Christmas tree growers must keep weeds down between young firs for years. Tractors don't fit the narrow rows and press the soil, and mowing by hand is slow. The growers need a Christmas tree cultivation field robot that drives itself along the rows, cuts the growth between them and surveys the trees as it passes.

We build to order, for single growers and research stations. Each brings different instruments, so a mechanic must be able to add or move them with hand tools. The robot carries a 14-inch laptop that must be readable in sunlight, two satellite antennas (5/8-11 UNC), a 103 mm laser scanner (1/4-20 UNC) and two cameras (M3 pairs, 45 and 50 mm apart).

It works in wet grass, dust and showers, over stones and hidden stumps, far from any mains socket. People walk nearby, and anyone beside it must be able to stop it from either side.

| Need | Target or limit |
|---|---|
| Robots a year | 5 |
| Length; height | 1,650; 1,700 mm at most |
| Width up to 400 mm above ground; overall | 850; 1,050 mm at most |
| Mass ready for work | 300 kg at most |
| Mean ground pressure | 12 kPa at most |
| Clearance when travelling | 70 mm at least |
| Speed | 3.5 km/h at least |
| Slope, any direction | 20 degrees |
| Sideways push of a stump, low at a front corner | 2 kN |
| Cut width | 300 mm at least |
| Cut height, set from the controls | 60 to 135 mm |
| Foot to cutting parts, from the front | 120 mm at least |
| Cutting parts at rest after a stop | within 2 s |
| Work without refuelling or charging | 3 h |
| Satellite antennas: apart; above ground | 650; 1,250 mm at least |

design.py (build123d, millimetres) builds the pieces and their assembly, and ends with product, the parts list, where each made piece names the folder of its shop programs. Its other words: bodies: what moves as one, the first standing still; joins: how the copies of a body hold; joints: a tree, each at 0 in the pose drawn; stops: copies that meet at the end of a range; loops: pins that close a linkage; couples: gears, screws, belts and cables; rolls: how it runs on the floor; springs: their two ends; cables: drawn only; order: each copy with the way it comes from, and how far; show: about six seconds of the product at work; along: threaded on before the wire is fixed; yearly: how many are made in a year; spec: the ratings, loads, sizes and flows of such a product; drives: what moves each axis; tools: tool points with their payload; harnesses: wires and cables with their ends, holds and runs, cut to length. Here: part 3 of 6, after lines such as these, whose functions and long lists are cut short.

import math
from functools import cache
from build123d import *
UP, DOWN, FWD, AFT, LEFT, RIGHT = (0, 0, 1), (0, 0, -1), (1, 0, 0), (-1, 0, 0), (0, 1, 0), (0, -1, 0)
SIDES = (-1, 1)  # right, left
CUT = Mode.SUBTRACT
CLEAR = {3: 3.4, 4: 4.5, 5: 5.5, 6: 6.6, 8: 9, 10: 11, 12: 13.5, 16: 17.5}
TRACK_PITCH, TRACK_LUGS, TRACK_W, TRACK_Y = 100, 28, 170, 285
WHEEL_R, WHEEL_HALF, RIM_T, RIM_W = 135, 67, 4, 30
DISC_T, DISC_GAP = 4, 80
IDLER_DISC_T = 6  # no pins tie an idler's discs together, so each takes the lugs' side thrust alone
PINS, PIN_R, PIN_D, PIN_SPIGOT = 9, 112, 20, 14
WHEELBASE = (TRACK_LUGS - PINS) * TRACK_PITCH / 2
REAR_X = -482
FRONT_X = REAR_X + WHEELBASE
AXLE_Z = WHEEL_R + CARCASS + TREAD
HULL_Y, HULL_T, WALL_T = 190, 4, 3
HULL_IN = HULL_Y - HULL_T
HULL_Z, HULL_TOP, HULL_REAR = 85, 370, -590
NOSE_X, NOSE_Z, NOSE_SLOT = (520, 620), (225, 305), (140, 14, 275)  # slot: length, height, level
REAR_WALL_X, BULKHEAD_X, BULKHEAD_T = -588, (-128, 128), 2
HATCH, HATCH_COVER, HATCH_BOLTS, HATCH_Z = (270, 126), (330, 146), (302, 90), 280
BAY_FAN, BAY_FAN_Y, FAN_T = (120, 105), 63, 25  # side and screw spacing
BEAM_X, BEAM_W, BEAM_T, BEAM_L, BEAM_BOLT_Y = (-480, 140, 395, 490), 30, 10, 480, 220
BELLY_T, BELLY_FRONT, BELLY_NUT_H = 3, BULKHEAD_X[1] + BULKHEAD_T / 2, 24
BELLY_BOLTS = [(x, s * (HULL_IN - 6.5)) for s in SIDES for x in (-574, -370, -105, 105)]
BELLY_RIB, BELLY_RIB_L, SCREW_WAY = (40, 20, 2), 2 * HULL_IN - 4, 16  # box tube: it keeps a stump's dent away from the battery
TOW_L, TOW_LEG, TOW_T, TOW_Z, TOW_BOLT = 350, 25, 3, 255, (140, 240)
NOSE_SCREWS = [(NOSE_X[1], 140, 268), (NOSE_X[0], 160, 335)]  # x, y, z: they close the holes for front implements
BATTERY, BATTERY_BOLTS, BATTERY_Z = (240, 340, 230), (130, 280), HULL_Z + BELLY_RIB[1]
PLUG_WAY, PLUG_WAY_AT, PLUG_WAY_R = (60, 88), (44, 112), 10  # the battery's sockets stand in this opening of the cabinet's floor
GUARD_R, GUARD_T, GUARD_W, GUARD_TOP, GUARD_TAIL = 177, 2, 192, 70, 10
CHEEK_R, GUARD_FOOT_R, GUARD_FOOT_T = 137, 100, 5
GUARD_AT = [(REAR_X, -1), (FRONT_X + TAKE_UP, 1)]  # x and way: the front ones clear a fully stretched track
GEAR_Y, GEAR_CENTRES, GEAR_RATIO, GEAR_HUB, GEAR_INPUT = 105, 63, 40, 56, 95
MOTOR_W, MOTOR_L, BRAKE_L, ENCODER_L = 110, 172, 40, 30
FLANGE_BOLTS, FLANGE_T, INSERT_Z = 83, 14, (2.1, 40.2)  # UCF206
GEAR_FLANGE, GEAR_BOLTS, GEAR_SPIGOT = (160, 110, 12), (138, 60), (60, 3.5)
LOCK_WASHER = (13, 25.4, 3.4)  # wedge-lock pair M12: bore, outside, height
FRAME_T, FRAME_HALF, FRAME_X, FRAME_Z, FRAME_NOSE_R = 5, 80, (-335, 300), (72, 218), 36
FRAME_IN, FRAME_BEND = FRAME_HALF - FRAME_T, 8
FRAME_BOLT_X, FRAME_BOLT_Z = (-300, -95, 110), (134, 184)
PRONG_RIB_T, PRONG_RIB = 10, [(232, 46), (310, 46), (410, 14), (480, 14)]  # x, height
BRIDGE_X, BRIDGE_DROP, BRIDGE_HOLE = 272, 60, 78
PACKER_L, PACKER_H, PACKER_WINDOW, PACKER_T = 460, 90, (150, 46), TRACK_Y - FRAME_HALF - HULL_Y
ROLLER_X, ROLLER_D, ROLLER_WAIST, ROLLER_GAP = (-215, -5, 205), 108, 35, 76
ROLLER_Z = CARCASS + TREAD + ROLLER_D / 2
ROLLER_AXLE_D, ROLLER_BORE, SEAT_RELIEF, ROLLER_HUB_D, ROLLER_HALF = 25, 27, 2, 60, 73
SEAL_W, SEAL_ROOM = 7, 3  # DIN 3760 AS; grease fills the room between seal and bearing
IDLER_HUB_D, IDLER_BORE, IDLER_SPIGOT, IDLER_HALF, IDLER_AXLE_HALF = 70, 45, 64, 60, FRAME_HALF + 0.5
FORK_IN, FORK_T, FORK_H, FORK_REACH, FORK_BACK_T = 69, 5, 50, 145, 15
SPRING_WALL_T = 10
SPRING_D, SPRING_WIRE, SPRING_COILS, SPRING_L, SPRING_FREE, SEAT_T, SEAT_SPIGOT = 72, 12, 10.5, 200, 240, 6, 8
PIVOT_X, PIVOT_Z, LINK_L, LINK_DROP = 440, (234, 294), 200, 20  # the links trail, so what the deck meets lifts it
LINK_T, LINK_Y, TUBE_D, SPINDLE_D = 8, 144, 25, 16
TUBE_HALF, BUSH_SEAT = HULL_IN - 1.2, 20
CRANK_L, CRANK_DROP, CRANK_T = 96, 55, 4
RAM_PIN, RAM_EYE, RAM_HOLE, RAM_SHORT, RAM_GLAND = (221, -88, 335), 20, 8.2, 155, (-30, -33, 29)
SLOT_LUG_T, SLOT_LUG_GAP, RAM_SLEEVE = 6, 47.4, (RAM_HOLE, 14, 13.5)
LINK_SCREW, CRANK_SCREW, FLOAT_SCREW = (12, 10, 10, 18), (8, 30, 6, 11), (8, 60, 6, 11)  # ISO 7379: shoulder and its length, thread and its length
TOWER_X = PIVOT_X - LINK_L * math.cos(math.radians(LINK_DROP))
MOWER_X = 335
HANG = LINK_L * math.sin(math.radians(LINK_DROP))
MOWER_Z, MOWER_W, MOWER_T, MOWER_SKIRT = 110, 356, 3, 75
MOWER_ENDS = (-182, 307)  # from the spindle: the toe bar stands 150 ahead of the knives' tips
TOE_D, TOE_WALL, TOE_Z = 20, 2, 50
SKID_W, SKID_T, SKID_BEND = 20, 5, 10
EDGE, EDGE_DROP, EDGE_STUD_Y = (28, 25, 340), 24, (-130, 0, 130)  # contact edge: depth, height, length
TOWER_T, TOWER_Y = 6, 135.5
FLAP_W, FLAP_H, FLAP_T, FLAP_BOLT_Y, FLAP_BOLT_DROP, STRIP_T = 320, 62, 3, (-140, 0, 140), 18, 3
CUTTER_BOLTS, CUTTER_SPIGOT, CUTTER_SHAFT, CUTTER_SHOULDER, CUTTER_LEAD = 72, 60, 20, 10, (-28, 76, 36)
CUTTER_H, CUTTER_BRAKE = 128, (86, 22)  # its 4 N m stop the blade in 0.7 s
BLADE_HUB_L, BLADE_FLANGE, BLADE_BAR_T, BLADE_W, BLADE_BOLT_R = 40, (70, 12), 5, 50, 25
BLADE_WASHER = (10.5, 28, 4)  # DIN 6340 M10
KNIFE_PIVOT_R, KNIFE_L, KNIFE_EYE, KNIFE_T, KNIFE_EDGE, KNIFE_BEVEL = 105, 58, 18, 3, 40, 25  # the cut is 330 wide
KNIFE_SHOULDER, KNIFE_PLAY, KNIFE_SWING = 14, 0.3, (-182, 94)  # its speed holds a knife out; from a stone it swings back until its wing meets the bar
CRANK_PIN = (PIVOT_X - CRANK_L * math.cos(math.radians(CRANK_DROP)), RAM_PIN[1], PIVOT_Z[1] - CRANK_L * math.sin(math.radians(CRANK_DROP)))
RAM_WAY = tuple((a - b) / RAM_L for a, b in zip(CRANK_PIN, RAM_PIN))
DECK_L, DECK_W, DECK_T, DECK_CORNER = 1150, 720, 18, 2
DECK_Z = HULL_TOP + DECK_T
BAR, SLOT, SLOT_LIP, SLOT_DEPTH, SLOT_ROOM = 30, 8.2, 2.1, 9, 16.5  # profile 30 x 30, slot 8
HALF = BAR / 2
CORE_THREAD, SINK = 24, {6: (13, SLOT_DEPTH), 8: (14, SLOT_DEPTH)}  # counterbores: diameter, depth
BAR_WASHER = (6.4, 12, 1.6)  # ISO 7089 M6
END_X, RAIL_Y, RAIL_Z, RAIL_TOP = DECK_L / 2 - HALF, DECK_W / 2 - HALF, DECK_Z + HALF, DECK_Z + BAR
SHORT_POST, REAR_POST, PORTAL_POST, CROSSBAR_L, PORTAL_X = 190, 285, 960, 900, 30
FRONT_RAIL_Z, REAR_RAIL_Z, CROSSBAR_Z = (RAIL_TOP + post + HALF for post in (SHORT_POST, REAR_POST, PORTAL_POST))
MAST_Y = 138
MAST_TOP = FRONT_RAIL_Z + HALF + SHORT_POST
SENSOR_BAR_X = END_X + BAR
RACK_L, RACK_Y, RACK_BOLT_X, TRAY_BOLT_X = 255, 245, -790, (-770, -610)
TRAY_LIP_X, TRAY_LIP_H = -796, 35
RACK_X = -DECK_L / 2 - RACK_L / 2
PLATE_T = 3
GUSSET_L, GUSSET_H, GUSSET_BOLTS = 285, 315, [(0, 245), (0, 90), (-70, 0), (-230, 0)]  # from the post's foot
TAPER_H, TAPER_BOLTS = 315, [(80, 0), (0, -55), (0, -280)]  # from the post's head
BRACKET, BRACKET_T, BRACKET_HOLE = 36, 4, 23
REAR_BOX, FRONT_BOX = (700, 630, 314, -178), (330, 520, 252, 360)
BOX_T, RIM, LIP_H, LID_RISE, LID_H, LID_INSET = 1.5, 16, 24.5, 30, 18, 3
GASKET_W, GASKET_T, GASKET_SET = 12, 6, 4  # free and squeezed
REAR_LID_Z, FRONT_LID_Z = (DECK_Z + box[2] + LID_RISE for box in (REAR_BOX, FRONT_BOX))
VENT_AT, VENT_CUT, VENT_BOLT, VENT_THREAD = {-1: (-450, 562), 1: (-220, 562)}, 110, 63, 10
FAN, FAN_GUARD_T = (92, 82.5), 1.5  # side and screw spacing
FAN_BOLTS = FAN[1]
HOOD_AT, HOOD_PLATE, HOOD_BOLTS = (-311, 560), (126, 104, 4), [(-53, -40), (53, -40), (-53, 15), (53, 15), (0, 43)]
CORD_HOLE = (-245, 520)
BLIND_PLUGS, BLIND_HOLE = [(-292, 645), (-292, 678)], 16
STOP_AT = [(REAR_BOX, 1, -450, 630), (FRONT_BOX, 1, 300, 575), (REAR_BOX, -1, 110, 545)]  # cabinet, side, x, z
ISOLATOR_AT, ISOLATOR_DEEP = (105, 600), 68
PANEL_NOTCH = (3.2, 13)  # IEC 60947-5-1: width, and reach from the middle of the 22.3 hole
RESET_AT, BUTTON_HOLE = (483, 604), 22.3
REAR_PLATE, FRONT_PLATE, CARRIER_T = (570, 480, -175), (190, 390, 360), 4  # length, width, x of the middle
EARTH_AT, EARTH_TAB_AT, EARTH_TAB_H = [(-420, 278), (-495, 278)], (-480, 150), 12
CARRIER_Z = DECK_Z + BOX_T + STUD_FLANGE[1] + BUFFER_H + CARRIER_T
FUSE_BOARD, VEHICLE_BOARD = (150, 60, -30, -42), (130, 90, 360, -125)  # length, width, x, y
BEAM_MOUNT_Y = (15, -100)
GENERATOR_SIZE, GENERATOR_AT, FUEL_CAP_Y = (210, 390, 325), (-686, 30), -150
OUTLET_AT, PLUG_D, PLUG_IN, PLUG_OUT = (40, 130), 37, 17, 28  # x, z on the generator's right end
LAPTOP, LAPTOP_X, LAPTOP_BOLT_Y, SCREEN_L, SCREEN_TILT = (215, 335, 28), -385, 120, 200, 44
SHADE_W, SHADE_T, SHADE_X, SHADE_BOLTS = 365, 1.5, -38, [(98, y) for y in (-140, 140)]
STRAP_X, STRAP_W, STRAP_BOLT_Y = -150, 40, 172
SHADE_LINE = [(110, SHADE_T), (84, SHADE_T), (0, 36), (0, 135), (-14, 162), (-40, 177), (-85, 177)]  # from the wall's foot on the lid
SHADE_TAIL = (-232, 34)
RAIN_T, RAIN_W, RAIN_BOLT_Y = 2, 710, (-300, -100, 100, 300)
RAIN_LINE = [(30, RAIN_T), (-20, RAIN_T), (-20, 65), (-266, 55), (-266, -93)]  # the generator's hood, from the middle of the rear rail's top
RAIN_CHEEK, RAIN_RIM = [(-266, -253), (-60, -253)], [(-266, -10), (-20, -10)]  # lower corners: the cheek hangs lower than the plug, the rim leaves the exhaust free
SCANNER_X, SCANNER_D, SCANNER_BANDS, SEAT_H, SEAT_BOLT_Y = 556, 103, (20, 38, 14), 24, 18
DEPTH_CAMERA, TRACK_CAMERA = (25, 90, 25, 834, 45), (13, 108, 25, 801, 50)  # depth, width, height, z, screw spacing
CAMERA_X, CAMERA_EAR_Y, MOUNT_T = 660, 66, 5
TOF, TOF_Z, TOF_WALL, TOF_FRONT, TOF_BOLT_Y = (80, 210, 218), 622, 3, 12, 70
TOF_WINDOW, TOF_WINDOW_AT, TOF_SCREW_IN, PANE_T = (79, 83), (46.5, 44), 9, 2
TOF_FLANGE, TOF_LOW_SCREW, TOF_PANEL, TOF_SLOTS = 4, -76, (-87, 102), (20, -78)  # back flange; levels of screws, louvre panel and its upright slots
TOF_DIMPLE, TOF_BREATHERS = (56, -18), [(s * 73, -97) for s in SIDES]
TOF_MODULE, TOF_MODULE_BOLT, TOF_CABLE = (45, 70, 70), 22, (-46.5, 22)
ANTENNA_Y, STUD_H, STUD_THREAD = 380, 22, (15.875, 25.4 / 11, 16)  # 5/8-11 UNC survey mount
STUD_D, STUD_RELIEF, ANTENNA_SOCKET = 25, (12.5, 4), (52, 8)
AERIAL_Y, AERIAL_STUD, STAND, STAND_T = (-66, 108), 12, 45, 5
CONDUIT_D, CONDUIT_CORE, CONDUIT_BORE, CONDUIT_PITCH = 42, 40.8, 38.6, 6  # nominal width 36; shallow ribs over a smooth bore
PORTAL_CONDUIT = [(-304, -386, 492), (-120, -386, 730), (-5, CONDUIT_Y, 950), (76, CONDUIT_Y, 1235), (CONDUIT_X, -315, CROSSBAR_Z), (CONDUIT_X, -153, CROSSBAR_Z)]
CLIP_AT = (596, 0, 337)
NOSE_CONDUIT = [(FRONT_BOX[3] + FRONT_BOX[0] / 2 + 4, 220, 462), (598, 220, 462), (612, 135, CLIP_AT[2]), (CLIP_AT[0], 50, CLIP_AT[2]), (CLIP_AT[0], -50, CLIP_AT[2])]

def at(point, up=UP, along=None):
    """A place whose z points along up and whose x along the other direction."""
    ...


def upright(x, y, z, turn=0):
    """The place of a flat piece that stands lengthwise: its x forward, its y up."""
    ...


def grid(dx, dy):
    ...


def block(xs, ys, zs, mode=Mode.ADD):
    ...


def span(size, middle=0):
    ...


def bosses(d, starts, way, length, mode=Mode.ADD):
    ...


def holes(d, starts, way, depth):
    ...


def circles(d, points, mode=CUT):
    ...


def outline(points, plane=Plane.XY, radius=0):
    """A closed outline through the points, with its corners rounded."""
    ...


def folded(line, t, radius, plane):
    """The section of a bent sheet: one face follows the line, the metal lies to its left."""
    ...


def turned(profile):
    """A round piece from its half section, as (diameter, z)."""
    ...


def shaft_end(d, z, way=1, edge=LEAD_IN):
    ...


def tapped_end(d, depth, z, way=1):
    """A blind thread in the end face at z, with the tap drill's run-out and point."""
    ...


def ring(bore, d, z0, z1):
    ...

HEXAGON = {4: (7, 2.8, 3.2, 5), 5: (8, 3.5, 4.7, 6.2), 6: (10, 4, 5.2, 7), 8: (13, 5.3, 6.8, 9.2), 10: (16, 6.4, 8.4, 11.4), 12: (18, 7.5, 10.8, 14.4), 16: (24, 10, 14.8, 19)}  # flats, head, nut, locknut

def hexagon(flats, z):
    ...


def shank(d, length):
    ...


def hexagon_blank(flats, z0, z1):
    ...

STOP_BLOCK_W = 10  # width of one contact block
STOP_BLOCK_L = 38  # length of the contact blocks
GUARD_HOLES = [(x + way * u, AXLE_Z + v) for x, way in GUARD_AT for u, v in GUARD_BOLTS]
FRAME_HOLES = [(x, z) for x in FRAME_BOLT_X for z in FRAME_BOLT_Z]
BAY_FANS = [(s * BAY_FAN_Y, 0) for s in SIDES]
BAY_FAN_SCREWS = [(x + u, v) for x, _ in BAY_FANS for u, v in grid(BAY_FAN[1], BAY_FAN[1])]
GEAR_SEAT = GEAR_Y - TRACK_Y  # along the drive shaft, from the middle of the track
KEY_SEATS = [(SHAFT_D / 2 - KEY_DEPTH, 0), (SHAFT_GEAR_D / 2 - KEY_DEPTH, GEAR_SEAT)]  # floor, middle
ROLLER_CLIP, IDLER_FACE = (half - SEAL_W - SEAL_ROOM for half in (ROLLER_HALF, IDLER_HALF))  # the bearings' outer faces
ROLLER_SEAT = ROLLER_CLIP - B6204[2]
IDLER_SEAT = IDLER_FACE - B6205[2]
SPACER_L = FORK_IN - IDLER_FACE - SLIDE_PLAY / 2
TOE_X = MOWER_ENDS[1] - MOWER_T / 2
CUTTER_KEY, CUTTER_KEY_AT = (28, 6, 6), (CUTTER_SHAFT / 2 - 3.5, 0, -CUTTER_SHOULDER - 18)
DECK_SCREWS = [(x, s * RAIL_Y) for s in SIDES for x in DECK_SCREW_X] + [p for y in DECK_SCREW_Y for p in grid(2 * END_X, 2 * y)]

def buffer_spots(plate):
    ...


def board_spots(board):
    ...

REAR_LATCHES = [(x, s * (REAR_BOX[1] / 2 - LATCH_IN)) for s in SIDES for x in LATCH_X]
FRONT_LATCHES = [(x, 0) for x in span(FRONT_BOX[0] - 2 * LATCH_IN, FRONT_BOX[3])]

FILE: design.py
def make_vent_grille():  # its back lies on the wall at z = 0, y is up
    with BuildPart() as grille:
        with BuildSketch():
            RectangleRounded(140, 140, 10)
        extrude(amount=20)
        fillet(grille.edges().group_by(Axis.Z)[-1], 4)
        block(span(VENT_CUT - 1), span(VENT_CUT - 1), (-12, 0))
        block(span(116), span(106, -4), (8, 16), CUT)
        with Locations((0, -5, 18)), GridLocations(0, 9.5, 1, 11):
            Box(116, 4.5, 12, rotation=(30, 0, 0), mode=CUT)
        block(span(36), span(7, 58), (18, 20), CUT)  # grip for changing the mat
        with BuildSketch(Plane.XY.offset(20)):  # seam round the louvred door
            RectangleRounded(129, 129, 6)
            RectangleRounded(127, 127, 5, mode=CUT)
        extrude(amount=-1.5, mode=CUT)
        holes(88, [(0, 0, -12)], UP, 20)
        holes(4, [(0, s * VENT_BOLT, 0) for s in SIDES], UP, VENT_THREAD)
        holes(4, [(u, u, -12) for u in span(FAN_BOLTS)], UP, VENT_THREAD)
    return grille.part


def make_fan(side, spacing):
    hub, tip = side / 5, side / 2 - 2
    with BuildPart() as fan:
        with BuildSketch():
            RectangleRounded(side, side, 5)
            Circle(tip, mode=CUT)
            circles(CLEAR[4], grid(spacing, spacing))
            Circle(hub)
        extrude(amount=FAN_T)
        with Locations((0, 0, FAN_T / 2)), PolarLocations((hub + tip) / 2 - 1, 7):
            Box(tip - hub + 3, 22, 1.2, rotation=(45, 0, 0))
    return fan.part


def make_fan_guard():
    with BuildPart() as guard:
        with BuildSketch():
            RectangleRounded(92, 92, 5)
            for r in range(44, 9, -7):
                Circle(r, mode=CUT)
                Circle(r - 5.5)
            with PolarLocations(0, 2, 45, 180):
                Rectangle(92, 2)
            circles(CLEAR[4], grid(FAN_BOLTS, FAN_BOLTS))
        extrude(amount=FAN_GUARD_T)
    return guard.part


def make_cord_gland():  # M16 x 1.5, closed on the 7 mm cord
    with BuildPart() as gland:
        add(turned([(0, -8), (16, -8), (16, 0), (15.2, 0), (15.2, 5.5), (19, 5.5), (19, 20), (15.2, 25), (0, 25)]))
        add(hexagon_blank(19, 0, 3.5))
        add(hexagon_blank(19, 7, 19))
        Hole(7 / 2)
    return gland.part


def make_earth_tab():  # 6.3 x 0.8 for a spade receptacle
    with BuildPart() as tab:
        bosses(8, [(0, 0, 0)], UP, 1)
        block(span(6.3), span(0.8), (1, EARTH_TAB_H))
    return tab.part


def make_cable_hood():  # its back lies on the wall at z = 0, and it opens toward -y
    width, high, t = HOOD_PLATE
    with BuildPart() as hood:
        block(span(width), span(high), (0, t))
        for radius, mode in ((38, Mode.ADD), (35, CUT)):
            with BuildSketch():
                with BuildLine():
                    Polyline((0, radius - 4), (0, -high / 2), (radius, -high / 2), (radius, -4))
                    CenterArc((0, -4), radius, 0, 90)
                make_face()
            revolve(axis=Axis((0, 0, 0), RIGHT), revolution_arc=180, mode=mode)
        holes(CLEAR[6], [(*p, 0) for p in HOOD_BOLTS], UP, t)
    return hood.part


def make_blind_plug():
    return turned([(0, -BOX_T - 2), (BLIND_HOLE + 3, -BOX_T - 2), (BLIND_HOLE + 4, -BOX_T), (BLIND_HOLE, -BOX_T), (BLIND_HOLE, 0), (BLIND_HOLE + 6, 0), (BLIND_HOLE + 4, 2), (0, 2)])


def make_reset_button():
    return turned([(0, -13), (22, -13), (22, 0), (40, 0), (38, 4), (24, 6), (24, 3), (22, 3), (22, 5), (0, 5)])


def make_isolator():  # its neck passes through the wall at z = 0
    with BuildPart() as switch:
        block(span(56), span(70), (-ISOLATOR_DEEP, -BOX_T))
        fillet(switch.edges().filter_by(Axis.Z), 6)
        bosses(22, [(0, 0, -BOX_T)], UP, BOX_T + 8)
        block(span(PANEL_NOTCH[0] - 0.4), (10, PANEL_NOTCH[1] - 0.3), (-BOX_T, -0.2))  # its key against turning
        block(span(8), span(8), (8, 22))
    return switch.part


def make_isolator_knob():  # pushed onto the square shaft
    with BuildPart() as knob:
        add(turned([(0, 8), (60, 8), (60, 13), (50, 17), (0, 17)]))
        block(span(14), span(50), (17, 34))
        block(span(7.96), span(7.96), (8, 23), CUT)
    return knob.part


def make_button_nut():
    with BuildPart() as nut:
        add(ring(22, 29, 0, 6))
        with Locations((0, 0, 3)), PolarLocations(14.5, 12):
            Cylinder(1.4, 6, mode=CUT)
    return nut.part


def make_reset_contacts():  # they clip on behind the button
    with BuildPart() as contacts:
        block(span(29.5), span(29.5), (0, 6))
        block(span(STOP_BLOCK_W), span(STOP_BLOCK_L), (6, 34))
    return contacts.part


# ---------------------------------------------------------------- laptop, sun hood and generator
def make_laptop():
    length, width, high = LAPTOP
    with BuildPart() as laptop:
        Box(*LAPTOP, align=(Align.CENTER, Align.CENTER, Align.MIN))
        chamfer(laptop.edges().filter_by(Axis.Z), 10)
        block((-25, 85), span(width - 50), (high - 2, high), CUT)  # keyboard
        block((-90, -40), span(90), (high - 1, high), CUT)  # touch pad
        bosses(22, [(length / 2, 30 - width / 2, high - 4)], LEFT, width - 60)
        with Locations(Pos(length / 2, 0, high - 4) * Rot(0, -SCREEN_TILT, 0)):
            Box(SCREEN_L, width, 14, align=(Align.MIN, Align.CENTER, Align.CENTER))
            with Locations((SCREEN_L / 2 + 5, 0, 7)):
                Box(SCREEN_L - 40, width - 40, 3, mode=CUT)
        holes(5, [(0, s * LAPTOP_BOLT_Y, 0) for s in SIDES], UP, 10)
    return laptop.part


def make_sun_hood():
    with BuildPart() as hood:
        extrude(folded(SHADE_LINE, SHADE_T, 2 * SHADE_T, Plane.XZ), SHADE_W / 2, both=True)
        holes(CLEAR[5], [(*p, 0) for p in SHADE_BOLTS], UP, SHADE_T)
    return hood.part


def make_sun_hood_cheek():
    with BuildPart() as cheek:
        extrude(outline([(0, 0), *SHADE_LINE[3:], SHADE_TAIL, (SHADE_TAIL[0], 0)], radius=3 * SHADE_T), SHADE_T / 2, both=True)
    return cheek.part


def make_sun_hood_strap():
    with BuildPart() as strap:
        block(span(STRAP_W), span(SHADE_W), (0, SHADE_T))
        holes(CLEAR[5], [(0, s * STRAP_BOLT_Y, 0) for s in SIDES], UP, SHADE_T)
    return strap.part


def make_generator_hood():  # the middle of the rear rail's top is the origin
    with BuildPart() as hood:
        extrude(folded(RAIN_LINE, RAIN_T, 2 * RAIN_T, Plane.XZ), RAIN_W / 2, both=True)
        holes(CLEAR[6], [(0, y, 0) for y in RAIN_BOLT_Y], UP, RAIN_T)
    return hood.part


def rain_side(corners):
    with BuildPart() as side:
        extrude(outline([*RAIN_LINE[2:4], *corners], radius=3 * RAIN_T), RAIN_T / 2, both=True)
    return side.part


def make_generator_hood_cheek():
    return rain_side(RAIN_CHEEK)


def make_generator_hood_rim():
    return rain_side(RAIN_RIM)


def make_thumb_screw():
    return turned(shank(6, 10) + [(12, 0), (12, 5), (24, 5), *shaft_end(24, 12), (0, 12)])


def make_generator():
    width, length, high = GENERATOR_SIZE
    with BuildPart() as case:
        block(span(width - 4), span(length - 4), (40, high))
        fillet([e for e in case.edges() if e.center().Z > 50], 26)
        with BuildSketch(Plane.YZ):  # handle
            with BuildLine():
                Polyline((-105, 368), (-108, 300), (185, 300), (170, 335))
                ThreePointArc((170, 335), (40, 370), (-105, 368))
            make_face()
            with Locations((20, 337)):
                SlotOverall(150, 22, mode=CUT)
        extrude(amount=24, both=True)
        with Locations((0, length / 2, 150)), GridLocations(18, 0, 7, 1):  # exhaust grille
            Box(9, 12, 140, mode=CUT)
        holes(PLUG_D, [(OUTLET_AT[0], 2 - length / 2, OUTLET_AT[1])], LEFT, PLUG_IN)
    return case.part


def make_mains_plug():  # CEE 7/7
    return turned([(0, -PLUG_IN), (PLUG_D, -PLUG_IN), (PLUG_D, 2), (24, 8), (18, 20), (11, 22), (10, PLUG_OUT), (0, PLUG_OUT)])


def make_generator_base():
    with BuildPart() as base:
        with BuildSketch(Plane.XY.offset(10)):
            RectangleRounded(*GENERATOR_SIZE[:2], 28)
        extrude(amount=30)
        bosses(36, [(*p, 0) for p in grid(140, 300)], UP, 10)
    return base.part


def make_fuel_cap():
    with BuildPart() as cap:
        add(turned([(0, 0), (56, 0), (56, 8), (74, 8), (74, 28), (70, 31), (0, 31)]))
        with Locations((0, 0, 20)), PolarLocations(39, 10):
            Cylinder(5, 24, mode=CUT)
    return cap.part


def make_fuel_vent():
    with BuildPart() as knob:
        with BuildSketch():
            SlotOverall(42, 18, rotation=40)
        extrude(amount=13)
        fillet(knob.edges().group_by(Axis.Z)[-1], 4)
    return knob.part


# ---------------------------------------------------------------- sensors
def make_scanner_seat():
    with BuildPart() as seat:
        bosses(SCANNER_D - 7, [(0, 0, 0)], UP, SEAT_H)
        holes(CLEAR[6], [(0, 0, 0)] + [(SENSOR_BAR_X - SCANNER_X, s * SEAT_BOLT_Y, 0) for s in SIDES], UP, SEAT_H)
        holes(12, [(0, 0, 0)], UP, SEAT_H - 6)
        holes(14.5, [(SENSOR_BAR_X - SCANNER_X, s * SEAT_BOLT_Y, MOUNT_T) for s in SIDES], UP, SEAT_H)
        holes(26, [(0, -29, MOUNT_T), (0, 29, MOUNT_T), (-29, 0, MOUNT_T)], UP, SEAT_H)  # lightening pockets
    return seat.part


def make_scanner_base():
    with BuildPart() as base:
        add(turned([(0, 8), (6.35, 8), (6.35, 0), (SCANNER_D - 2, 0), (SCANNER_D, 1), (SCANNER_D, SCANNER_BANDS[0]), (0, SCANNER_BANDS[0])]))  # 1/4-20 UNC
        bosses(12, [(0, 45, 10)], LEFT, 15)
    return base.part


def make_scanner_window():
    return turned([(0, 0), (SCANNER_D - 2, 0), (SCANNER_D - 2, SCANNER_BANDS[1]), (0, SCANNER_BANDS[1])])


def make_scanner_cap():
    return turned([(0, 0), (SCANNER_D, 0), *shaft_end(SCANNER_D, SCANNER_BANDS[2], 1, 2), (0, SCANNER_BANDS[2])])


def make_scanner_screw():  # 1/4-20 UNC x 1/2
    with BuildPart() as screw:
        add(turned(shank(6.35, 12.7) + [(9.5, 0), *shaft_end(9.5, 6.35), (0, 6.35)]))
        extrude(hexagon(4.76, 6.35), -3.5, mode=CUT)
    return screw.part


MOUNT_AT = (SENSOR_BAR_X + HALF, 0, MAST_TOP - HALF)


def make_camera_mount():  # its back lies on the sensor bar at x = 0
    with BuildPart() as mount:
        block((0, MOUNT_T), span(2 * CAMERA_EAR_Y + 20), span(BAR - 4))
        fillet(mount.edges().filter_by(Axis.X), 6)
        for depth, _, high, z, spacing in (DEPTH_CAMERA, TRACK_CAMERA):
            seat, level = CAMERA_X - depth - MOUNT_AT[0], z - MOUNT_AT[2]
            block((0, seat), span(spacing + 16), span(high + 10, level))
        for depth, _, _, z, spacing in (DEPTH_CAMERA, TRACK_CAMERA):
            seat, spots = CAMERA_X - depth - MOUNT_AT[0], [(0, y, z - MOUNT_AT[2]) for y in span(spacing)]
            holes(CLEAR[3], spots, FWD, seat)
            holes(8, spots, FWD, seat - MOUNT_T)
        block((MOUNT_T, 24), span(26), span(100), CUT)
        holes(CLEAR[6], [(0, s * CAMERA_EAR_Y, 0) for s in SIDES], FWD, MOUNT_T)
    return mount.part


def make_camera(size):  # its back is z = 0
    depth, width, high, _, spacing = size
    with BuildPart() as camera:
        with BuildSketch():
            RectangleRounded(width, high, depth * 0.4)
        extrude(amount=depth)
        with Locations((0, 0, depth - 1)):
            add(camera_face(size), mode=CUT)
        holes(3, [(x, 0, 0) for x in span(spacing)], UP, 4)
    return camera.part


def camera_face(size):
    with BuildPart() as face:
        with BuildSketch():
            RectangleRounded(size[1] - 5, size[2] - 5, size[0] * 0.4 - 2.5)
        extrude(amount=1)
    return face.part


def make_camera_glass(size, lenses):
    with BuildPart() as glass:
        add(camera_face(size))
        holes(11, [(x, 0, 1) for x in lenses], DOWN, 0.5)
    return glass.part


TOF_SCREWS = [(s * (TOF[1] / 2 - TOF_SCREW_IN), y) for s in SIDES for y in (TOF_LOW_SCREW, TOF[2] / 2 - TOF_SCREW_IN)]
TOF_WINDOWS = [(s * TOF_WINDOW_AT[0], TOF_WINDOW_AT[1]) for s in SIDES]
TOF_DEEP = TOF[0] - TOF_FRONT


def make_sensor_housing():  # its back is z = 0, y is up
    _, width, high = TOF
    with BuildPart() as housing:
        with BuildSketch():
            RectangleRounded(width, high, 4)
        extrude(amount=TOF_DEEP)
        with BuildSketch():
            RectangleRounded(width + 2 * TOF_FLANGE, high + TOF_FLANGE, 2)
        extrude(amount=TOF_FLANGE)
        with BuildSketch(Plane.XY.offset(MOUNT_T)):
            Rectangle(width - 2 * TOF_WALL, high - 2 * TOF_WALL)
            with Locations(*TOF_SCREWS):
                RectangleRounded(14, 14, 3, mode=CUT)
        extrude(amount=TOF_DEEP, mode=CUT)
        louvres = [88 - 9.5 * k for k in range(7)] + [8 - 9.5 * k for k in range(9)]
        with Locations(*[(x, y, 34) for x in span(width) for y in louvres]):
            Box(4 * TOF_WALL, 4.5, 50, mode=CUT)
        for x in span(width):
            block(span(2, x), TOF_PANEL, (7, 61), CUT)
            for y in TOF_SLOTS:
                block(span(4 * TOF_WALL, x), span(11, y), (9, 13), CUT)
        holes(2.8, [(*p, TOF_DEEP) for p in TOF_SCREWS], DOWN, 14)
        holes(CLEAR[6], [(s * TOF_BOLT_Y, FRONT_RAIL_Z - TOF_Z, 0) for s in SIDES], UP, MOUNT_T)
        holes(CLEAR[4], [(x + s * TOF_MODULE_BOLT, y, 0) for x, y in TOF_WINDOWS for s in SIDES], UP, MOUNT_T)
        holes(TOF_CABLE[1], [(TOF_CABLE[0], -high / 2, MOUNT_T + TOF_MODULE[0] / 2)], LEFT, TOF_WALL)
    return housing.part


def make_sensor_front():
    _, width, high = TOF
    with BuildPart() as front:
        with BuildSketch():
            RectangleRounded(width, high, 4)
        extrude(amount=TOF_FRONT)
        chamfer(front.edges().group_by(Axis.Z)[-1], 1.5)
        with BuildSketch():
            Rectangle(width - 2 * TOF_WALL, high - 2 * TOF_WALL)
            with Locations(*TOF_SCREWS):
                RectangleRounded(14, 14, 3, mode=CUT)
        extrude(amount=TOF_FRONT - TOF_WALL, mode=CUT)
        with BuildSketch():
            with Locations(*TOF_WINDOWS):
                RectangleRounded(*TOF_WINDOW, 2)
            with Locations((TOF_WINDOW_AT[0] + 19, TOF_WINDOW_AT[1] + 21)):  # frame round the lens
                Rectangle(50, 50, mode=CUT)
                Rectangle(39, 39)
        extrude(amount=TOF_FRONT, mode=CUT)
        block(span(44), span(14, -82), (TOF_FRONT - 0.6, TOF_FRONT), CUT)  # recess for the type plate
        holes(9, [(*TOF_DIMPLE, TOF_FRONT)], DOWN, 1.5)
        holes(3, [(*p, 0) for p in TOF_BREATHERS], UP, TOF_FRONT)
        holes(3.9, [(*p, 0) for p in TOF_SCREWS], UP, TOF_FRONT)
        holes(7.5, [(*p, TOF_FRONT) for p in TOF_SCREWS], DOWN, 4)
    return front.part


def make_sensor_pane():
    with BuildPart() as pane:
        with BuildSketch():
            RectangleRounded(TOF_WINDOW[0] + 10, TOF_WINDOW[1] + 10, 3)
        extrude(amount=-PANE_T)
    return pane.part


def make_tof_module(optics):
    depth, width, high = TOF_MODULE
    with BuildPart() as module:
        Box(width, high, depth, align=(Align.CENTER, Align.CENTER, Align.MIN))
        fillet(module.edges().filter_by(Axis.Z), 5)
        bosses(22, [(*p, depth) for p in optics], UP, 16)
        holes(4, [(s * TOF_MODULE_BOLT, 0, 0) for s in SIDES], UP, 8)
    return module.part


# ---------------------------------------------------------------- antennas and conduits
def make_antenna_stud():
    (d, _, length), (neck, relief) = STUD_THREAD, STUD_RELIEF
    return turned([*tapped_end(8, 17, 0, -1)[::-1], *shaft_end(STUD_D, 0, -1)[::-1], (STUD_D, STUD_H), (neck, STUD_H), (neck, STUD_H + relief), (d, STUD_H + relief),
                   *shaft_end(d, STUD_H + length, 1, 1.5), (0, STUD_H + length)])


def make_satellite_antenna():
    with BuildPart() as antenna:
        with BuildSketch(Plane.XZ):
            with BuildLine():
                Polyline((0, 0), (24, 0), (42, 24), (76, 36), (81, 40), (81, 45), (78, 46), (78, 48))
                RadiusArc((78, 48), (0, 68), -162)
                Line((0, 68), (0, 0))
            make_face()
        revolve(axis=Axis.Z)
        bosses(12, [(ANTENNA_SOCKET[0], 0, ANTENNA_SOCKET[1])], UP, 24)
        with Locations(Rot(0, 0, -50) * at((33, 0, 12), (4, 0, -3), LEFT)):  # flat for the type plate
            Box(26, 18, 5, mode=CUT)
        holes(STUD_THREAD[0], [(0, 0, 0)], UP, STUD_THREAD[2] + 2)
    return antenna.part


def make_aerial_stand():  # open toward +x
    with BuildPart() as stand:
        Box(STAND - 5, STAND, STAND, align=(Align.CENTER, Align.CENTER, Align.MIN))
        fillet(stand.edges().filter_by(Axis.Z), 3)
        block((6 - STAND / 2, STAND), span(STAND - 8), (STAND_T, STAND - STAND_T), CUT)
        holes(CLEAR[6], [(0, 0, 0)], UP, STAND_T)
        holes(14, [(0, 0, STAND)], DOWN, STAND_T)
    return stand.part


def make_radio_aerial():
    return turned([(0, -AERIAL_STUD), (12, -AERIAL_STUD), (12, 0), (48, 0), (48, 16), (44, 20), (32, 54), (28, 57), (0, 57)])


def make_mobile_aerial():
    with BuildPart() as aerial:
        add(turned([(0, -AERIAL_STUD), (12, -AERIAL_STUD), (12, 0), (50, 0), (50, 10), (47, 12), (44, 86), (0, 86)]))
        fillet(aerial.edges().group_by(Axis.Z)[-1], 7)
    return aerial.part


def conduit_path(points, radius):
    with BuildLine() as path:
        FilletPolyline(*points, radius=radius)
    return path.wire()


PORTAL_WAY, NOSE_WAY = conduit_path(PORTAL_CONDUIT, 85), conduit_path(NOSE_CONDUIT, 48)


def make_conduit(way):
    flanks = 2 * int(way.length // CONDUIT_PITCH)
    rings = [way.location_at(k / flanks) * Circle((CONDUIT_D, CONDUIT_CORE)[k % 2] / 2) for k in range(flanks + 1)]
    with BuildPart() as conduit:
        loft(rings, ruled=True)
        with BuildSketch(Plane(origin=way @ 0, z_dir=way % 0)):
            Circle(CONDUIT_BORE / 2)
        sweep(path=way, mode=CUT)
    return conduit.part


def make_conduit_gland():  # M40 x 1.5
    return turned([(34, -12), (40, -12), (40, 0), (50, 0), (50, 20), (CONDUIT_D, 20), (CONDUIT_D, 4), (34, 4)])


def make_gland_nut(d, high):
    with BuildPart() as nut:
        extrude(hexagon(d + 6, 0), high)
        Hole(d / 2)
    return nut.part


def make_conduit_clip():  # the conduit runs along y
    drop = NOSE_Z[1] - CLIP_AT[2]
    with BuildPart() as clip:
        bosses(CONDUIT_D + 7, [(0, -8, 0)], LEFT, 16)
        block(span(26), span(16), (drop, 0))
        block(span(30), span(44), (drop, drop + 5))
        holes(CONDUIT_D, [(0, -8, 0)], LEFT, 16)
        holes(6, [(0, 0, drop)], UP, 9)
    return clip.part


def make_conduit_tie(stretch=1.0):
    """A cable tie round a profile at the origin and the conduit beside it, toward +x."""
    with BuildPart() as tie:
        for t, mode in ((1.3, Mode.ADD), (0, CUT)):
            x, r, wide = HALF + CONDUIT_D / 2, CONDUIT_D / 2 + t, CONDUIT_D / 2 * stretch + t
            with BuildSketch():
                with Locations((x, 0)):
                    Ellipse(r, wide)
                Polygon((-HALF - t, -HALF - t), (x, -wide), (x, wide), (-HALF - t, HALF + t), align=None)
            extrude(amount=2.4, both=True, mode=mode)
        block((-HALF - 6, -HALF - 1), span(8), span(7))  # head
    return tie.part


def make_profile_tie():
    """A cable tie round a profile at the origin, its head toward +x."""
    with BuildPart() as tie:
        with BuildSketch():
            RectangleRounded(BAR + 2.6, BAR + 2.6, 3.3)
            RectangleRounded(BAR, BAR, 2, mode=CUT)
        extrude(amount=2.4, both=True)
        block((HALF + 1, HALF + 6), span(8), span(7))  # head
    return tie.part


# ---------------------------------------------------------------- where each copy stands
FLIP = Rot(180, 0, 0)


def wheels(x, z=AXLE_Z):
    """The right and the left wheel at x: z points outward from the middle of the track."""
    return [at((x, s * TRACK_Y, z), (0, s, 0)) for s in SIDES]


def shifted(places, z, spots=((0, 0),)):
    return [place * Pos(x, y, z) for place in places for x, y in spots]


def flipped(places, z, spots=((0, 0),)):
    return [place * FLIP for place in shifted(places, z, spots)]


def paired(places, z):
    return [place * turn * Pos(0, 0, z) for place in places for turn in (Rot(), FLIP)]


def across(spots, y, inward=False):
    """Screws or nuts along y at (x, z) on both sides, their heads outward or inward."""
    return [at((x, s * y, z), (0, -s if inward else s, 0)) for s in SIDES for x, z in spots]


def wall_place(box, side, x, z):
    return at((x, side * box[1] / 2, z), (0, side, 0), (-side, 0, 0))


def box_end(box, way):
    return box[3] + way * box[0] / 2


HATCH_FACE = [at((REAR_WALL_X - WALL_T / 2, 0, HATCH_Z), AFT)]
NOSE_FACES = [at((x, s * y, z), FWD) for x, y, z in NOSE_SCREWS for s in SIDES]
SPROCKETS, IDLERS = wheels(REAR_X), wheels(FRONT_X)
ROLLERS = [wheels(x, ROLLER_Z)[k] for k in (0, 1) for x in ROLLER_X]
MOTORS = [at((REAR_X + GEAR_INPUT, s * GEAR_Y, AXLE_Z + GEAR_CENTRES), FWD) for s in SIDES]
RODS = [at((0, s * TRACK_Y, AXLE_Z), FWD) for s in SIDES]
FORK_X = FRONT_X - FORK_REACH
SPRING_X = FORK_X - FORK_BACK_T - HEXAGON[16][2] - SEAT_T - SPRING_L
SPRING_WALL_X = SPRING_X - SEAT_T - SPRING_WALL_T / 2
PIN_SPOTS = [(PIN_R * math.cos(k * math.tau / PINS), PIN_R * math.sin(k * math.tau / PINS)) for k in range(PINS)]
PIVOTS = [upright(PIVOT_X, 0, z) for z in PIVOT_Z]
TOWER_EYES = [upright(TOWER_X, 0, z - HANG) for z in PIVOT_Z]
MOWER = at((MOWER_X, 0, MOWER_Z))
BLADE = MOWER * Pos(0, 0, -CUTTER_SHOULDER - BLADE_HUB_L)
KNIVES = [BLADE * Rot(0, 0, turn) * Pos(KNIFE_PIVOT_R, 0, -BLADE_BAR_T) for turn in (0, 180)]
FLAP = [at((MOWER_X + MOWER_ENDS[0], 0, MOWER_Z - FLAP_BOLT_DROP), AFT, RIGHT)]
CONTACT_EDGE = [at((MOWER_X + MOWER_ENDS[1], 0, MOWER_Z - EDGE_DROP), FWD)]
RAM_ACROSS, RAM_FORK = (-RAM_WAY[2], 0, RAM_WAY[0]), RAM_EYE / 2 + 0.7
CRANK_EYE, FLOAT_EYE = [at(CRANK_PIN, LEFT)], [at(RAM_PIN, LEFT)]
PIN_ENDS = flipped(CRANK_EYE, -CRANK_SCREW[1] / 2) + flipped(FLOAT_EYE, -FLOAT_SCREW[1] / 2)
BOXES = (REAR_BOX, FRONT_BOX)
BUFFERS = [at((*p, DECK_Z)) for plate in (REAR_PLATE, FRONT_PLATE) for p in buffer_spots(plate)]
STANDOFFS = [at((*p, CARRIER_Z)) for board in (FUSE_BOARD, VEHICLE_BOARD) for p in board_spots(board)]
LATCHES = [at((x, y, REAR_LID_Z), UP, (0, math.copysign(1, y), 0)) for x, y in REAR_LATCHES] + [at((*p, FRONT_LID_Z), UP, (s, 0, 0)) for p, s in zip(FRONT_LATCHES, SIDES)]
VENTS = [wall_place(REAR_BOX, s, *VENT_AT[s]) for s in SIDES]
CABLE_HOOD = [wall_place(REAR_BOX, -1, *HOOD_AT)]
STOPS = [wall_place(*spot) for spot in STOP_AT]
ISOLATOR, RESET = [wall_place(REAR_BOX, 1, *ISOLATOR_AT)], [wall_place(FRONT_BOX, -1, *RESET_AT)]
GLAND = [at((box_end(FRONT_BOX, 1), *NOSE_CONDUIT[0][1:]), FWD)]
CORD_GLAND = [at((box_end(REAR_BOX, -1), *CORD_HOLE), AFT)]
TIE_MOUNTS = {  # what each one sticks on, and where
    "cutter": ("Front beam-1", at((BEAM_X[2], -BEAM_MOUNT_Y[1], HULL_TOP - BEAM_T), DOWN)),
    "edge": ("Front beam-2", at((BEAM_X[3], BEAM_MOUNT_Y[0], HULL_TOP - BEAM_T), DOWN)),
    "nose": ("Front beam-2", at((BEAM_X[3], BEAM_MOUNT_Y[1], HULL_TOP - BEAM_T), DOWN)),
    "mower": ("Mower deck-1", at((550, 0, MOWER_Z))),
    "guard": ("Mower deck-1", at((620, -62, MOWER_Z))),
    "ceiling": ("Deck-1", at((215, 60, HULL_TOP), DOWN)),
    "hatch": ("Deck beam-1", at((BEAM_X[0], 0, HULL_TOP - BEAM_T), DOWN)),
    "bay": ("Deck-1", at((-330, 0, HULL_TOP), DOWN)),
    "wall5": ("Rear cabinet front-1", at((box_end(REAR_BOX, 1) - BOX_T, -130, 610), AFT)),
    "wall1": ("Rear tub-1", at((-40, REAR_BOX[1] / 2 - BOX_T, 660), RIGHT)),
    "wall2": ("Rear tub-1", at((-340, REAR_BOX[1] / 2 - BOX_T, 660), RIGHT)),
    "wall3": ("Rear tub-1", at((-200, BOX_T - REAR_BOX[1] / 2, 480), LEFT)),
    "vent": ("Rear tub-1", at((-330, BOX_T - REAR_BOX[1] / 2, 480), LEFT)),
    "side1": ("Rear tub-1", at((100, -REAR_BOX[1] / 2, 440), RIGHT)),
    "side2": ("Rear tub-1", at((-35, -REAR_BOX[1] / 2, 450), RIGHT)),
    "side3": ("Rear tub-1", at((-170, -REAR_BOX[1] / 2, 455), RIGHT)),
    "gland": ("Front tub-1", at((450, FRONT_BOX[1] / 2 - BOX_T, 475), RIGHT)),
    "wall4": ("Front cabinet front-1", at((box_end(FRONT_BOX, 1) - BOX_T, 40, 500), AFT)),
    "back": ("Rear cabinet back-1", at((box_end(REAR_BOX, -1) + BOX_T, 0, 580), FWD)),
    "deck": ("Deck-1", at((430, -295, DECK_Z))),
}
LID_TOP = [Pos(0, 0, REAR_LID_Z)]
GENERATOR = at((*GENERATOR_AT, DECK_Z))
SCANNER = [at((SCANNER_X, 0, MAST_TOP + SEAT_H))]

CAMERAS = [at((CAMERA_X - size[0], 0, size[3]), FWD) for size in (DEPTH_CAMERA, TRACK_CAMERA)]
HOUSING = [at((DECK_L / 2, 0, TOF_Z), FWD)]
STUDS = [at((PORTAL_X, s * ANTENNA_Y, CROSSBAR_Z + HALF)) for s in SIDES]
STANDS = [at((PORTAL_X, y, CROSSBAR_Z + HALF)) for y in AERIAL_Y]
BRACKETS = [at((PORTAL_X, s * (RAIL_Y - HALF), CROSSBAR_Z - HALF), DOWN, (0, -s, 0)) for s in SIDES]
TAPERS = [at((PORTAL_X - HALF - PLATE_T / 2, s * RAIL_Y, CROSSBAR_Z), (s, 0, 0), (0, s, 0)) for s in SIDES]
CONDUIT_SLANT = math.atan2(PORTAL_CONDUIT[3][0] - PORTAL_CONDUIT[2][0], PORTAL_CONDUIT[3][2] - PORTAL_CONDUIT[2][2])

# Where a screw meets a hammer nut: on the profile's face, with x along the groove.
SLOTS = {
    "sides": [at((x, y, DECK_Z), DOWN) for x, y in DECK_SCREWS if abs(x) < END_X],
    "rear": [at((x, y, DECK_Z), DOWN, LEFT) for x, y in DECK_SCREWS if x == -END_X],
    "front": [at((x, y, DECK_Z), DOWN, LEFT) for x, y in DECK_SCREWS if x == END_X],
    "plates": [at((PORTAL_X + u, s * DECK_W / 2, RAIL_Z + v), (0, s, 0), UP if v else FWD) for s in SIDES for u, v in GUSSET_BOLTS]
    + [at((PORTAL_X - HALF, s * (RAIL_Y + u), CROSSBAR_Z + v), AFT, UP if v else LEFT) for s in SIDES for u, v in TAPER_BOLTS]
    + [at((x, s * RACK_Y, DECK_Z), DOWN) for s in SIDES for x in TRAY_BOLT_X],
    "bars": [at((END_X + HALF, s * MAST_Y, MAST_TOP - HALF), FWD, UP) for s in SIDES] + [at((x, s * RACK_Y, RAIL_TOP), UP, way) for s in SIDES for x, way in ((RACK_BOLT_X, FWD), (-END_X, LEFT))],
    "brackets": [b * p for b in BRACKETS for p in (at((BRACKET_HOLE, 0, 0)), at((0, 0, BRACKET_HOLE), FWD, UP))],
    "mounts": [at((SENSOR_BAR_X, s * SEAT_BOLT_Y, MAST_TOP), UP, LEFT) for s in SIDES] + [at((MOUNT_AT[0], s * CAMERA_EAR_Y, MOUNT_AT[2]), FWD) for s in SIDES]
    + [at((DECK_L / 2, s * TOF_BOLT_Y, FRONT_RAIL_Z), FWD) for s in SIDES] + [place * Rot(0, 0, 90) for place in STANDS],
    "hood": [at((-END_X, y, REAR_RAIL_Z + HALF), UP, LEFT) for y in RAIN_BOLT_Y],
}


def guards(y):
    return [at((x, s * y, AXLE_Z), (0, -way, 0), (way, 0, 0)) for s in SIDES for x, way in GUARD_AT]


def core_screws(x, y, z, way):
    return shifted([at((x, s * y, z), way) for s in SIDES], HALF - SINK[8][1])


PLACES = {
    "Hull side": [upright(0, s * (HULL_Y - HULL_T / 2), 0) for s in SIDES],
    "Bulkhead": [at((x, 0, HULL_Z), FWD) for x in BULKHEAD_X],
    "Rear wall": [at((REAR_WALL_X, 0, HULL_Z), FWD)],
    "Hatch cover": HATCH_FACE,
    "Hatch bolt": shifted(HATCH_FACE, WALL_T, grid(*HATCH_BOLTS)),
    "Hatch nut": flipped(HATCH_FACE, -WALL_T, grid(*HATCH_BOLTS)),
    "Bay fan": flipped(HATCH_FACE, 0, BAY_FANS),
    "Bay fan screw": shifted(HATCH_FACE, WALL_T, BAY_FAN_SCREWS),
    "Bay fan nut": flipped(HATCH_FACE, -FAN_T, BAY_FAN_SCREWS),
    "Nose": [Pos()],
    "Deck beam": [Pos(x, 0, HULL_TOP - BEAM_T / 2) for x in BEAM_X[:2]],
    "Front beam": [at((x, 0, HULL_TOP - BEAM_T / 2), UP, way) for x, way in zip(BEAM_X[2:], (AFT, FWD))],
    "Actuator lug": [upright(RAM_PIN[0], y, RAM_PIN[2]) for y in span(SLOT_LUG_GAP + SLOT_LUG_T, RAM_PIN[1])],
    "Belly plate": [Pos(0, 0, HULL_Z)],
    "Belly rib": [Pos(x, 0, HULL_Z + BELLY_RIB[1] / 2) for x in span(BATTERY_BOLTS[0])],
    "Belly bolt": flipped([Pos()], HULL_Z - BELLY_T, BELLY_BOLTS),
    "Belly nut": shifted([Pos()], HULL_Z, BELLY_BOLTS),
    "Tow lip": [Pos(NOSE_X[1], 0, TOW_Z) * FLIP],
    "Tow bolt": [at((NOSE_X[1] + TOW_T, s * TOW_BOLT[0], TOW_BOLT[1]), FWD) for s in SIDES],
    "Tow nut": [at((NOSE_X[1] - WALL_T, s * TOW_BOLT[0], TOW_BOLT[1]), AFT) for s in SIDES],
    "Nose screw": NOSE_FACES,
    "Nose nut": flipped(NOSE_FACES, -WALL_T),
    "Battery": [Pos(0, 0, BATTERY_Z)],
    "Battery gasket": [Pos(*PLUG_WAY_AT, DECK_Z - GASKET_SET)],
    "Battery screw": flipped([Pos()], BATTERY_Z - BELLY_RIB[2], grid(*BATTERY_BOLTS)),
    "Mudguard": guards(HULL_Y + GUARD_W / 2),
    "Mudguard cheek": guards(HULL_Y + GUARD_W - GUARD_T / 2),
    "Mudguard foot": guards(HULL_Y + GUARD_FOOT_T / 2),
    "Mudguard screw": across(GUARD_HOLES, HULL_IN, inward=True),
    "Right gearbox": [Pos(REAR_X, -GEAR_Y, AXLE_Z)],
    "Left gearbox": [Pos(REAR_X, GEAR_Y, AXLE_Z)],
    "Gearbox bolt": shifted(SPROCKETS, HULL_Y - TRACK_Y, grid(*GEAR_BOLTS)),
    "Worm wheel": shifted(SPROCKETS, GEAR_SEAT),
    "Track rotor": MOTORS,
    "Track motor": MOTORS,
    "Track brake": shifted(MOTORS, MOTOR_L),
    "Track encoder": shifted(MOTORS, MOTOR_L + BRAKE_L),
    "Flange bearing": shifted(SPROCKETS, HULL_Y - TRACK_Y),
    "Flange bearing insert": shifted(SPROCKETS, HULL_Y - TRACK_Y),
    "Flange bearing ring": shifted(SPROCKETS, HULL_Y - TRACK_Y),
    "Flange bearing bolt": shifted(SPROCKETS, HULL_Y - TRACK_Y + FLANGE_T, grid(FLANGE_BOLTS, FLANGE_BOLTS)),
    "Drive shaft": SPROCKETS,
    "Shaft key": [place * Pos(floor, 0, z) for place in SPROCKETS for floor, z in KEY_SEATS],
    "Sprocket hub": SPROCKETS,
    "Sprocket inner disc": shifted(SPROCKETS, -(DISC_GAP + DISC_T) / 2),
    "Sprocket outer disc": shifted(SPROCKETS, (DISC_GAP + DISC_T) / 2),
    "Wheel rim": paired(SPROCKETS + IDLERS, WHEEL_HALF),
    "Drive pin": shifted(SPROCKETS, 0, PIN_SPOTS),
    "Pin bolt": shifted(SPROCKETS, DISC_GAP / 2 + DISC_T, PIN_SPOTS),
    "Hub washer": shifted(SPROCKETS, DISC_GAP / 2 + DISC_T),
    "Hub bolt": shifted(SPROCKETS, DISC_GAP / 2 + DISC_T + LOCK_WASHER[2]),
    "Track": [upright(REAR_X + WHEELBASE / 2, s * TRACK_Y, AXLE_Z) for s in SIDES],
    "Track frame": [Pos(0, s * TRACK_Y, 0) for s in SIDES],
    "Prong rib": [upright(0, y, 0) for s in SIDES for y in span(2 * FRAME_HALF + PRONG_RIB_T, s * TRACK_Y)],
    "Spring wall": shifted(RODS, SPRING_WALL_X),
    "Frame bridge": shifted(RODS, BRIDGE_X),
    "Frame packer": [upright(FRAME_BOLT_X[1], s * (HULL_Y + PACKER_T / 2), sum(FRAME_BOLT_Z) / 2) for s in SIDES],
    "Frame bolt": across(FRAME_HOLES, HULL_IN, inward=True),
    "Frame nut": across(FRAME_HOLES, TRACK_Y - FRAME_IN),
    "Roller": ROLLERS,
    "Roller axle": ROLLERS,
    "Roller bearing inner": paired(ROLLERS, ROLLER_SEAT),
    "Roller bearing outer": paired(ROLLERS, ROLLER_SEAT),
    "Circlip": paired(ROLLERS, ROLLER_CLIP),
    "Roller seal": paired(ROLLERS, ROLLER_HALF - SEAL_W),
    "Roller bolt": paired(ROLLERS, FRAME_HALF),
    "Idler hub": IDLERS,
    "Idler disc": [place * Pos(0, 0, z) for place in IDLERS for z in span(DISC_GAP + IDLER_DISC_T)[::-1]],
    "Idler bearing inner": paired(IDLERS, IDLER_SEAT),
    "Idler bearing outer": paired(IDLERS, IDLER_SEAT),
    "Idler sleeve": shifted(IDLERS, -IDLER_SEAT),
    "Idler spacer": paired(IDLERS, IDLER_FACE),
    "Spacer O-ring": paired(IDLERS, IDLER_FACE + SPACER_L / 2),
    "Idler seal": paired(IDLERS, IDLER_HALF - SEAL_W),
    "Idler axle": IDLERS,
    "Idler washer": paired(IDLERS, IDLER_AXLE_HALF),
    "Idler bolt": paired(IDLERS, IDLER_AXLE_HALF + 3),
    "Fork leg": paired(IDLERS, FORK_IN + FORK_T / 2),
    "Fork back": shifted(RODS, FORK_X - FORK_BACK_T / 2),
    "Tension rod": shifted(RODS, FORK_X + 18),
    "Fork nut": paired(shifted(RODS, FORK_X - FORK_BACK_T / 2), FORK_BACK_T / 2),
    "Tension nut": flipped(RODS, SPRING_WALL_X - SPRING_WALL_T / 2),
    "Tension locknut": flipped(RODS, SPRING_WALL_X - SPRING_WALL_T / 2 - HEXAGON[16][2]),
    "Spring seat": paired(shifted(RODS, SPRING_X + SPRING_L / 2), -SPRING_L / 2 - SEAT_T),
    "Tension spring": shifted(RODS, SPRING_X),
    "Lift spindle": PIVOTS,
    "Spindle bolt": paired(PIVOTS, HULL_Y),
    "Lift tube": PIVOTS,
    "Tube bush": paired(PIVOTS, TUBE_HALF),
    "Lift link": [upright(PIVOT_X, s * LINK_Y, z, 180 + LINK_DROP) for z in PIVOT_Z for s in SIDES],
    "Link bush": [place * FLIP for place in paired(TOWER_EYES, LINK_Y - LINK_T / 2)],
    "Lift crank": [upright(PIVOT_X, RAM_PIN[1] + s * (RAM_FORK + CRANK_T / 2), PIVOT_Z[1], 180 + CRANK_DROP) for s in SIDES],
    "Link screw": paired(TOWER_EYES, TOWER_Y + TOWER_T / 2),
    "Link nut": [place * FLIP for place in paired(TOWER_EYES, TOWER_Y - TOWER_T / 2)],
    "Lift actuator": [at(RAM_PIN, RAM_WAY, RAM_ACROSS)],
    "Lift rod": [at(CRANK_PIN, RAM_WAY, RAM_ACROSS)],
    "Actuator pin": shifted(CRANK_EYE, -CRANK_SCREW[1] / 2),
    "Float pin": shifted(FLOAT_EYE, -FLOAT_SCREW[1] / 2),
    "Float sleeve": paired(FLOAT_EYE, RAM_EYE / 2),
    "Actuator washer": PIN_ENDS,
    "Actuator nut": shifted(PIN_ENDS, BAR_WASHER[2]),
    "Mower deck": [MOWER],
    "Mower tower": [upright(TOWER_X, s * TOWER_Y, MOWER_Z) for s in SIDES],
    "Toe bar": [upright(MOWER_X + TOE_X, 0, TOE_Z)],
    "Skid": shifted([MOWER], 0, [(0, y) for y in span(MOWER_W - SKID_W / 2)]),
    "Contact edge": CONTACT_EDGE,
    "Edge nut": flipped(CONTACT_EDGE, -MOWER_T, [(y, 0) for y in EDGE_STUD_Y]),
    "Stone flap": FLAP,
    "Flap strip": shifted(FLAP, FLAP_T),
    "Flap screw": shifted(FLAP, FLAP_T + STRIP_T, [(y, 0) for y in FLAP_BOLT_Y]),
    "Flap nut": flipped(FLAP, -MOWER_T, [(y, 0) for y in FLAP_BOLT_Y]),
    "Cutter motor": [MOWER],
    "Cutter brake": shifted([MOWER], CUTTER_H),
    "Cutter rotor": [MOWER],
    "Cutter motor bolt": flipped([MOWER], -MOWER_T, grid(CUTTER_BOLTS, CUTTER_BOLTS)),
    "Cutter key": [MOWER * Pos(CUTTER_KEY_AT)],
    "Blade hub": [BLADE],
    "Blade bar": [BLADE],
    "Blade washer": flipped([BLADE], -BLADE_BAR_T),
    "Blade centre bolt": flipped([BLADE], -BLADE_BAR_T - BLADE_WASHER[2]),
    "Blade bolt": flipped([BLADE], -BLADE_BAR_T, [(s * BLADE_BOLT_R, 0) for s in SIDES]),
    "Knife": shifted(KNIVES, -KNIFE_PLAY - KNIFE_T),
    "Knife bolt": flipped(KNIVES, 0),
    "Knife nut": shifted(KNIVES, BLADE_BAR_T),
    "Deck": [Pos(0, 0, HULL_TOP)],
    "Deck screw": shifted(SLOTS["sides"] + SLOTS["rear"] + SLOTS["front"], DECK_T),
    "Side rail": [at((0, s * RAIL_Y, RAIL_Z), FWD, UP) for s in SIDES],
    "End rail": [at((END_X, 0, RAIL_Z), LEFT, UP), at((-END_X, 0, REAR_RAIL_Z), LEFT, DOWN)],
    "Rack rail": [at((-END_X, 0, RAIL_Z), LEFT, UP)],
    "Mast rail": [at((END_X, 0, FRONT_RAIL_Z), LEFT, UP)],
    "Crossbar": [at((PORTAL_X, 0, CROSSBAR_Z), LEFT, UP)],
    "Sensor bar": [at((SENSOR_BAR_X, 0, MAST_TOP - HALF), LEFT, FWD)],
    "Short post": [Pos(END_X, s * y, z) for y, z in ((RAIL_Y, RAIL_TOP), (MAST_Y, FRONT_RAIL_Z + HALF)) for s in SIDES],
    "Rear post": [Pos(-END_X, s * RAIL_Y, RAIL_TOP) for s in SIDES],
    "Portal post": [Pos(PORTAL_X, s * RAIL_Y, RAIL_TOP) for s in SIDES],
    "Rack arm": [at((-DECK_L / 2, s * RACK_Y, RAIL_Z), AFT) for s in SIDES],
    "Rack fence": [at((RACK_X + HALF, s * RACK_Y, RAIL_Z + BAR), FWD, UP) for s in SIDES],
    "Rack tray": [Pos(TRAY_LIP_X, 0, DECK_Z)],
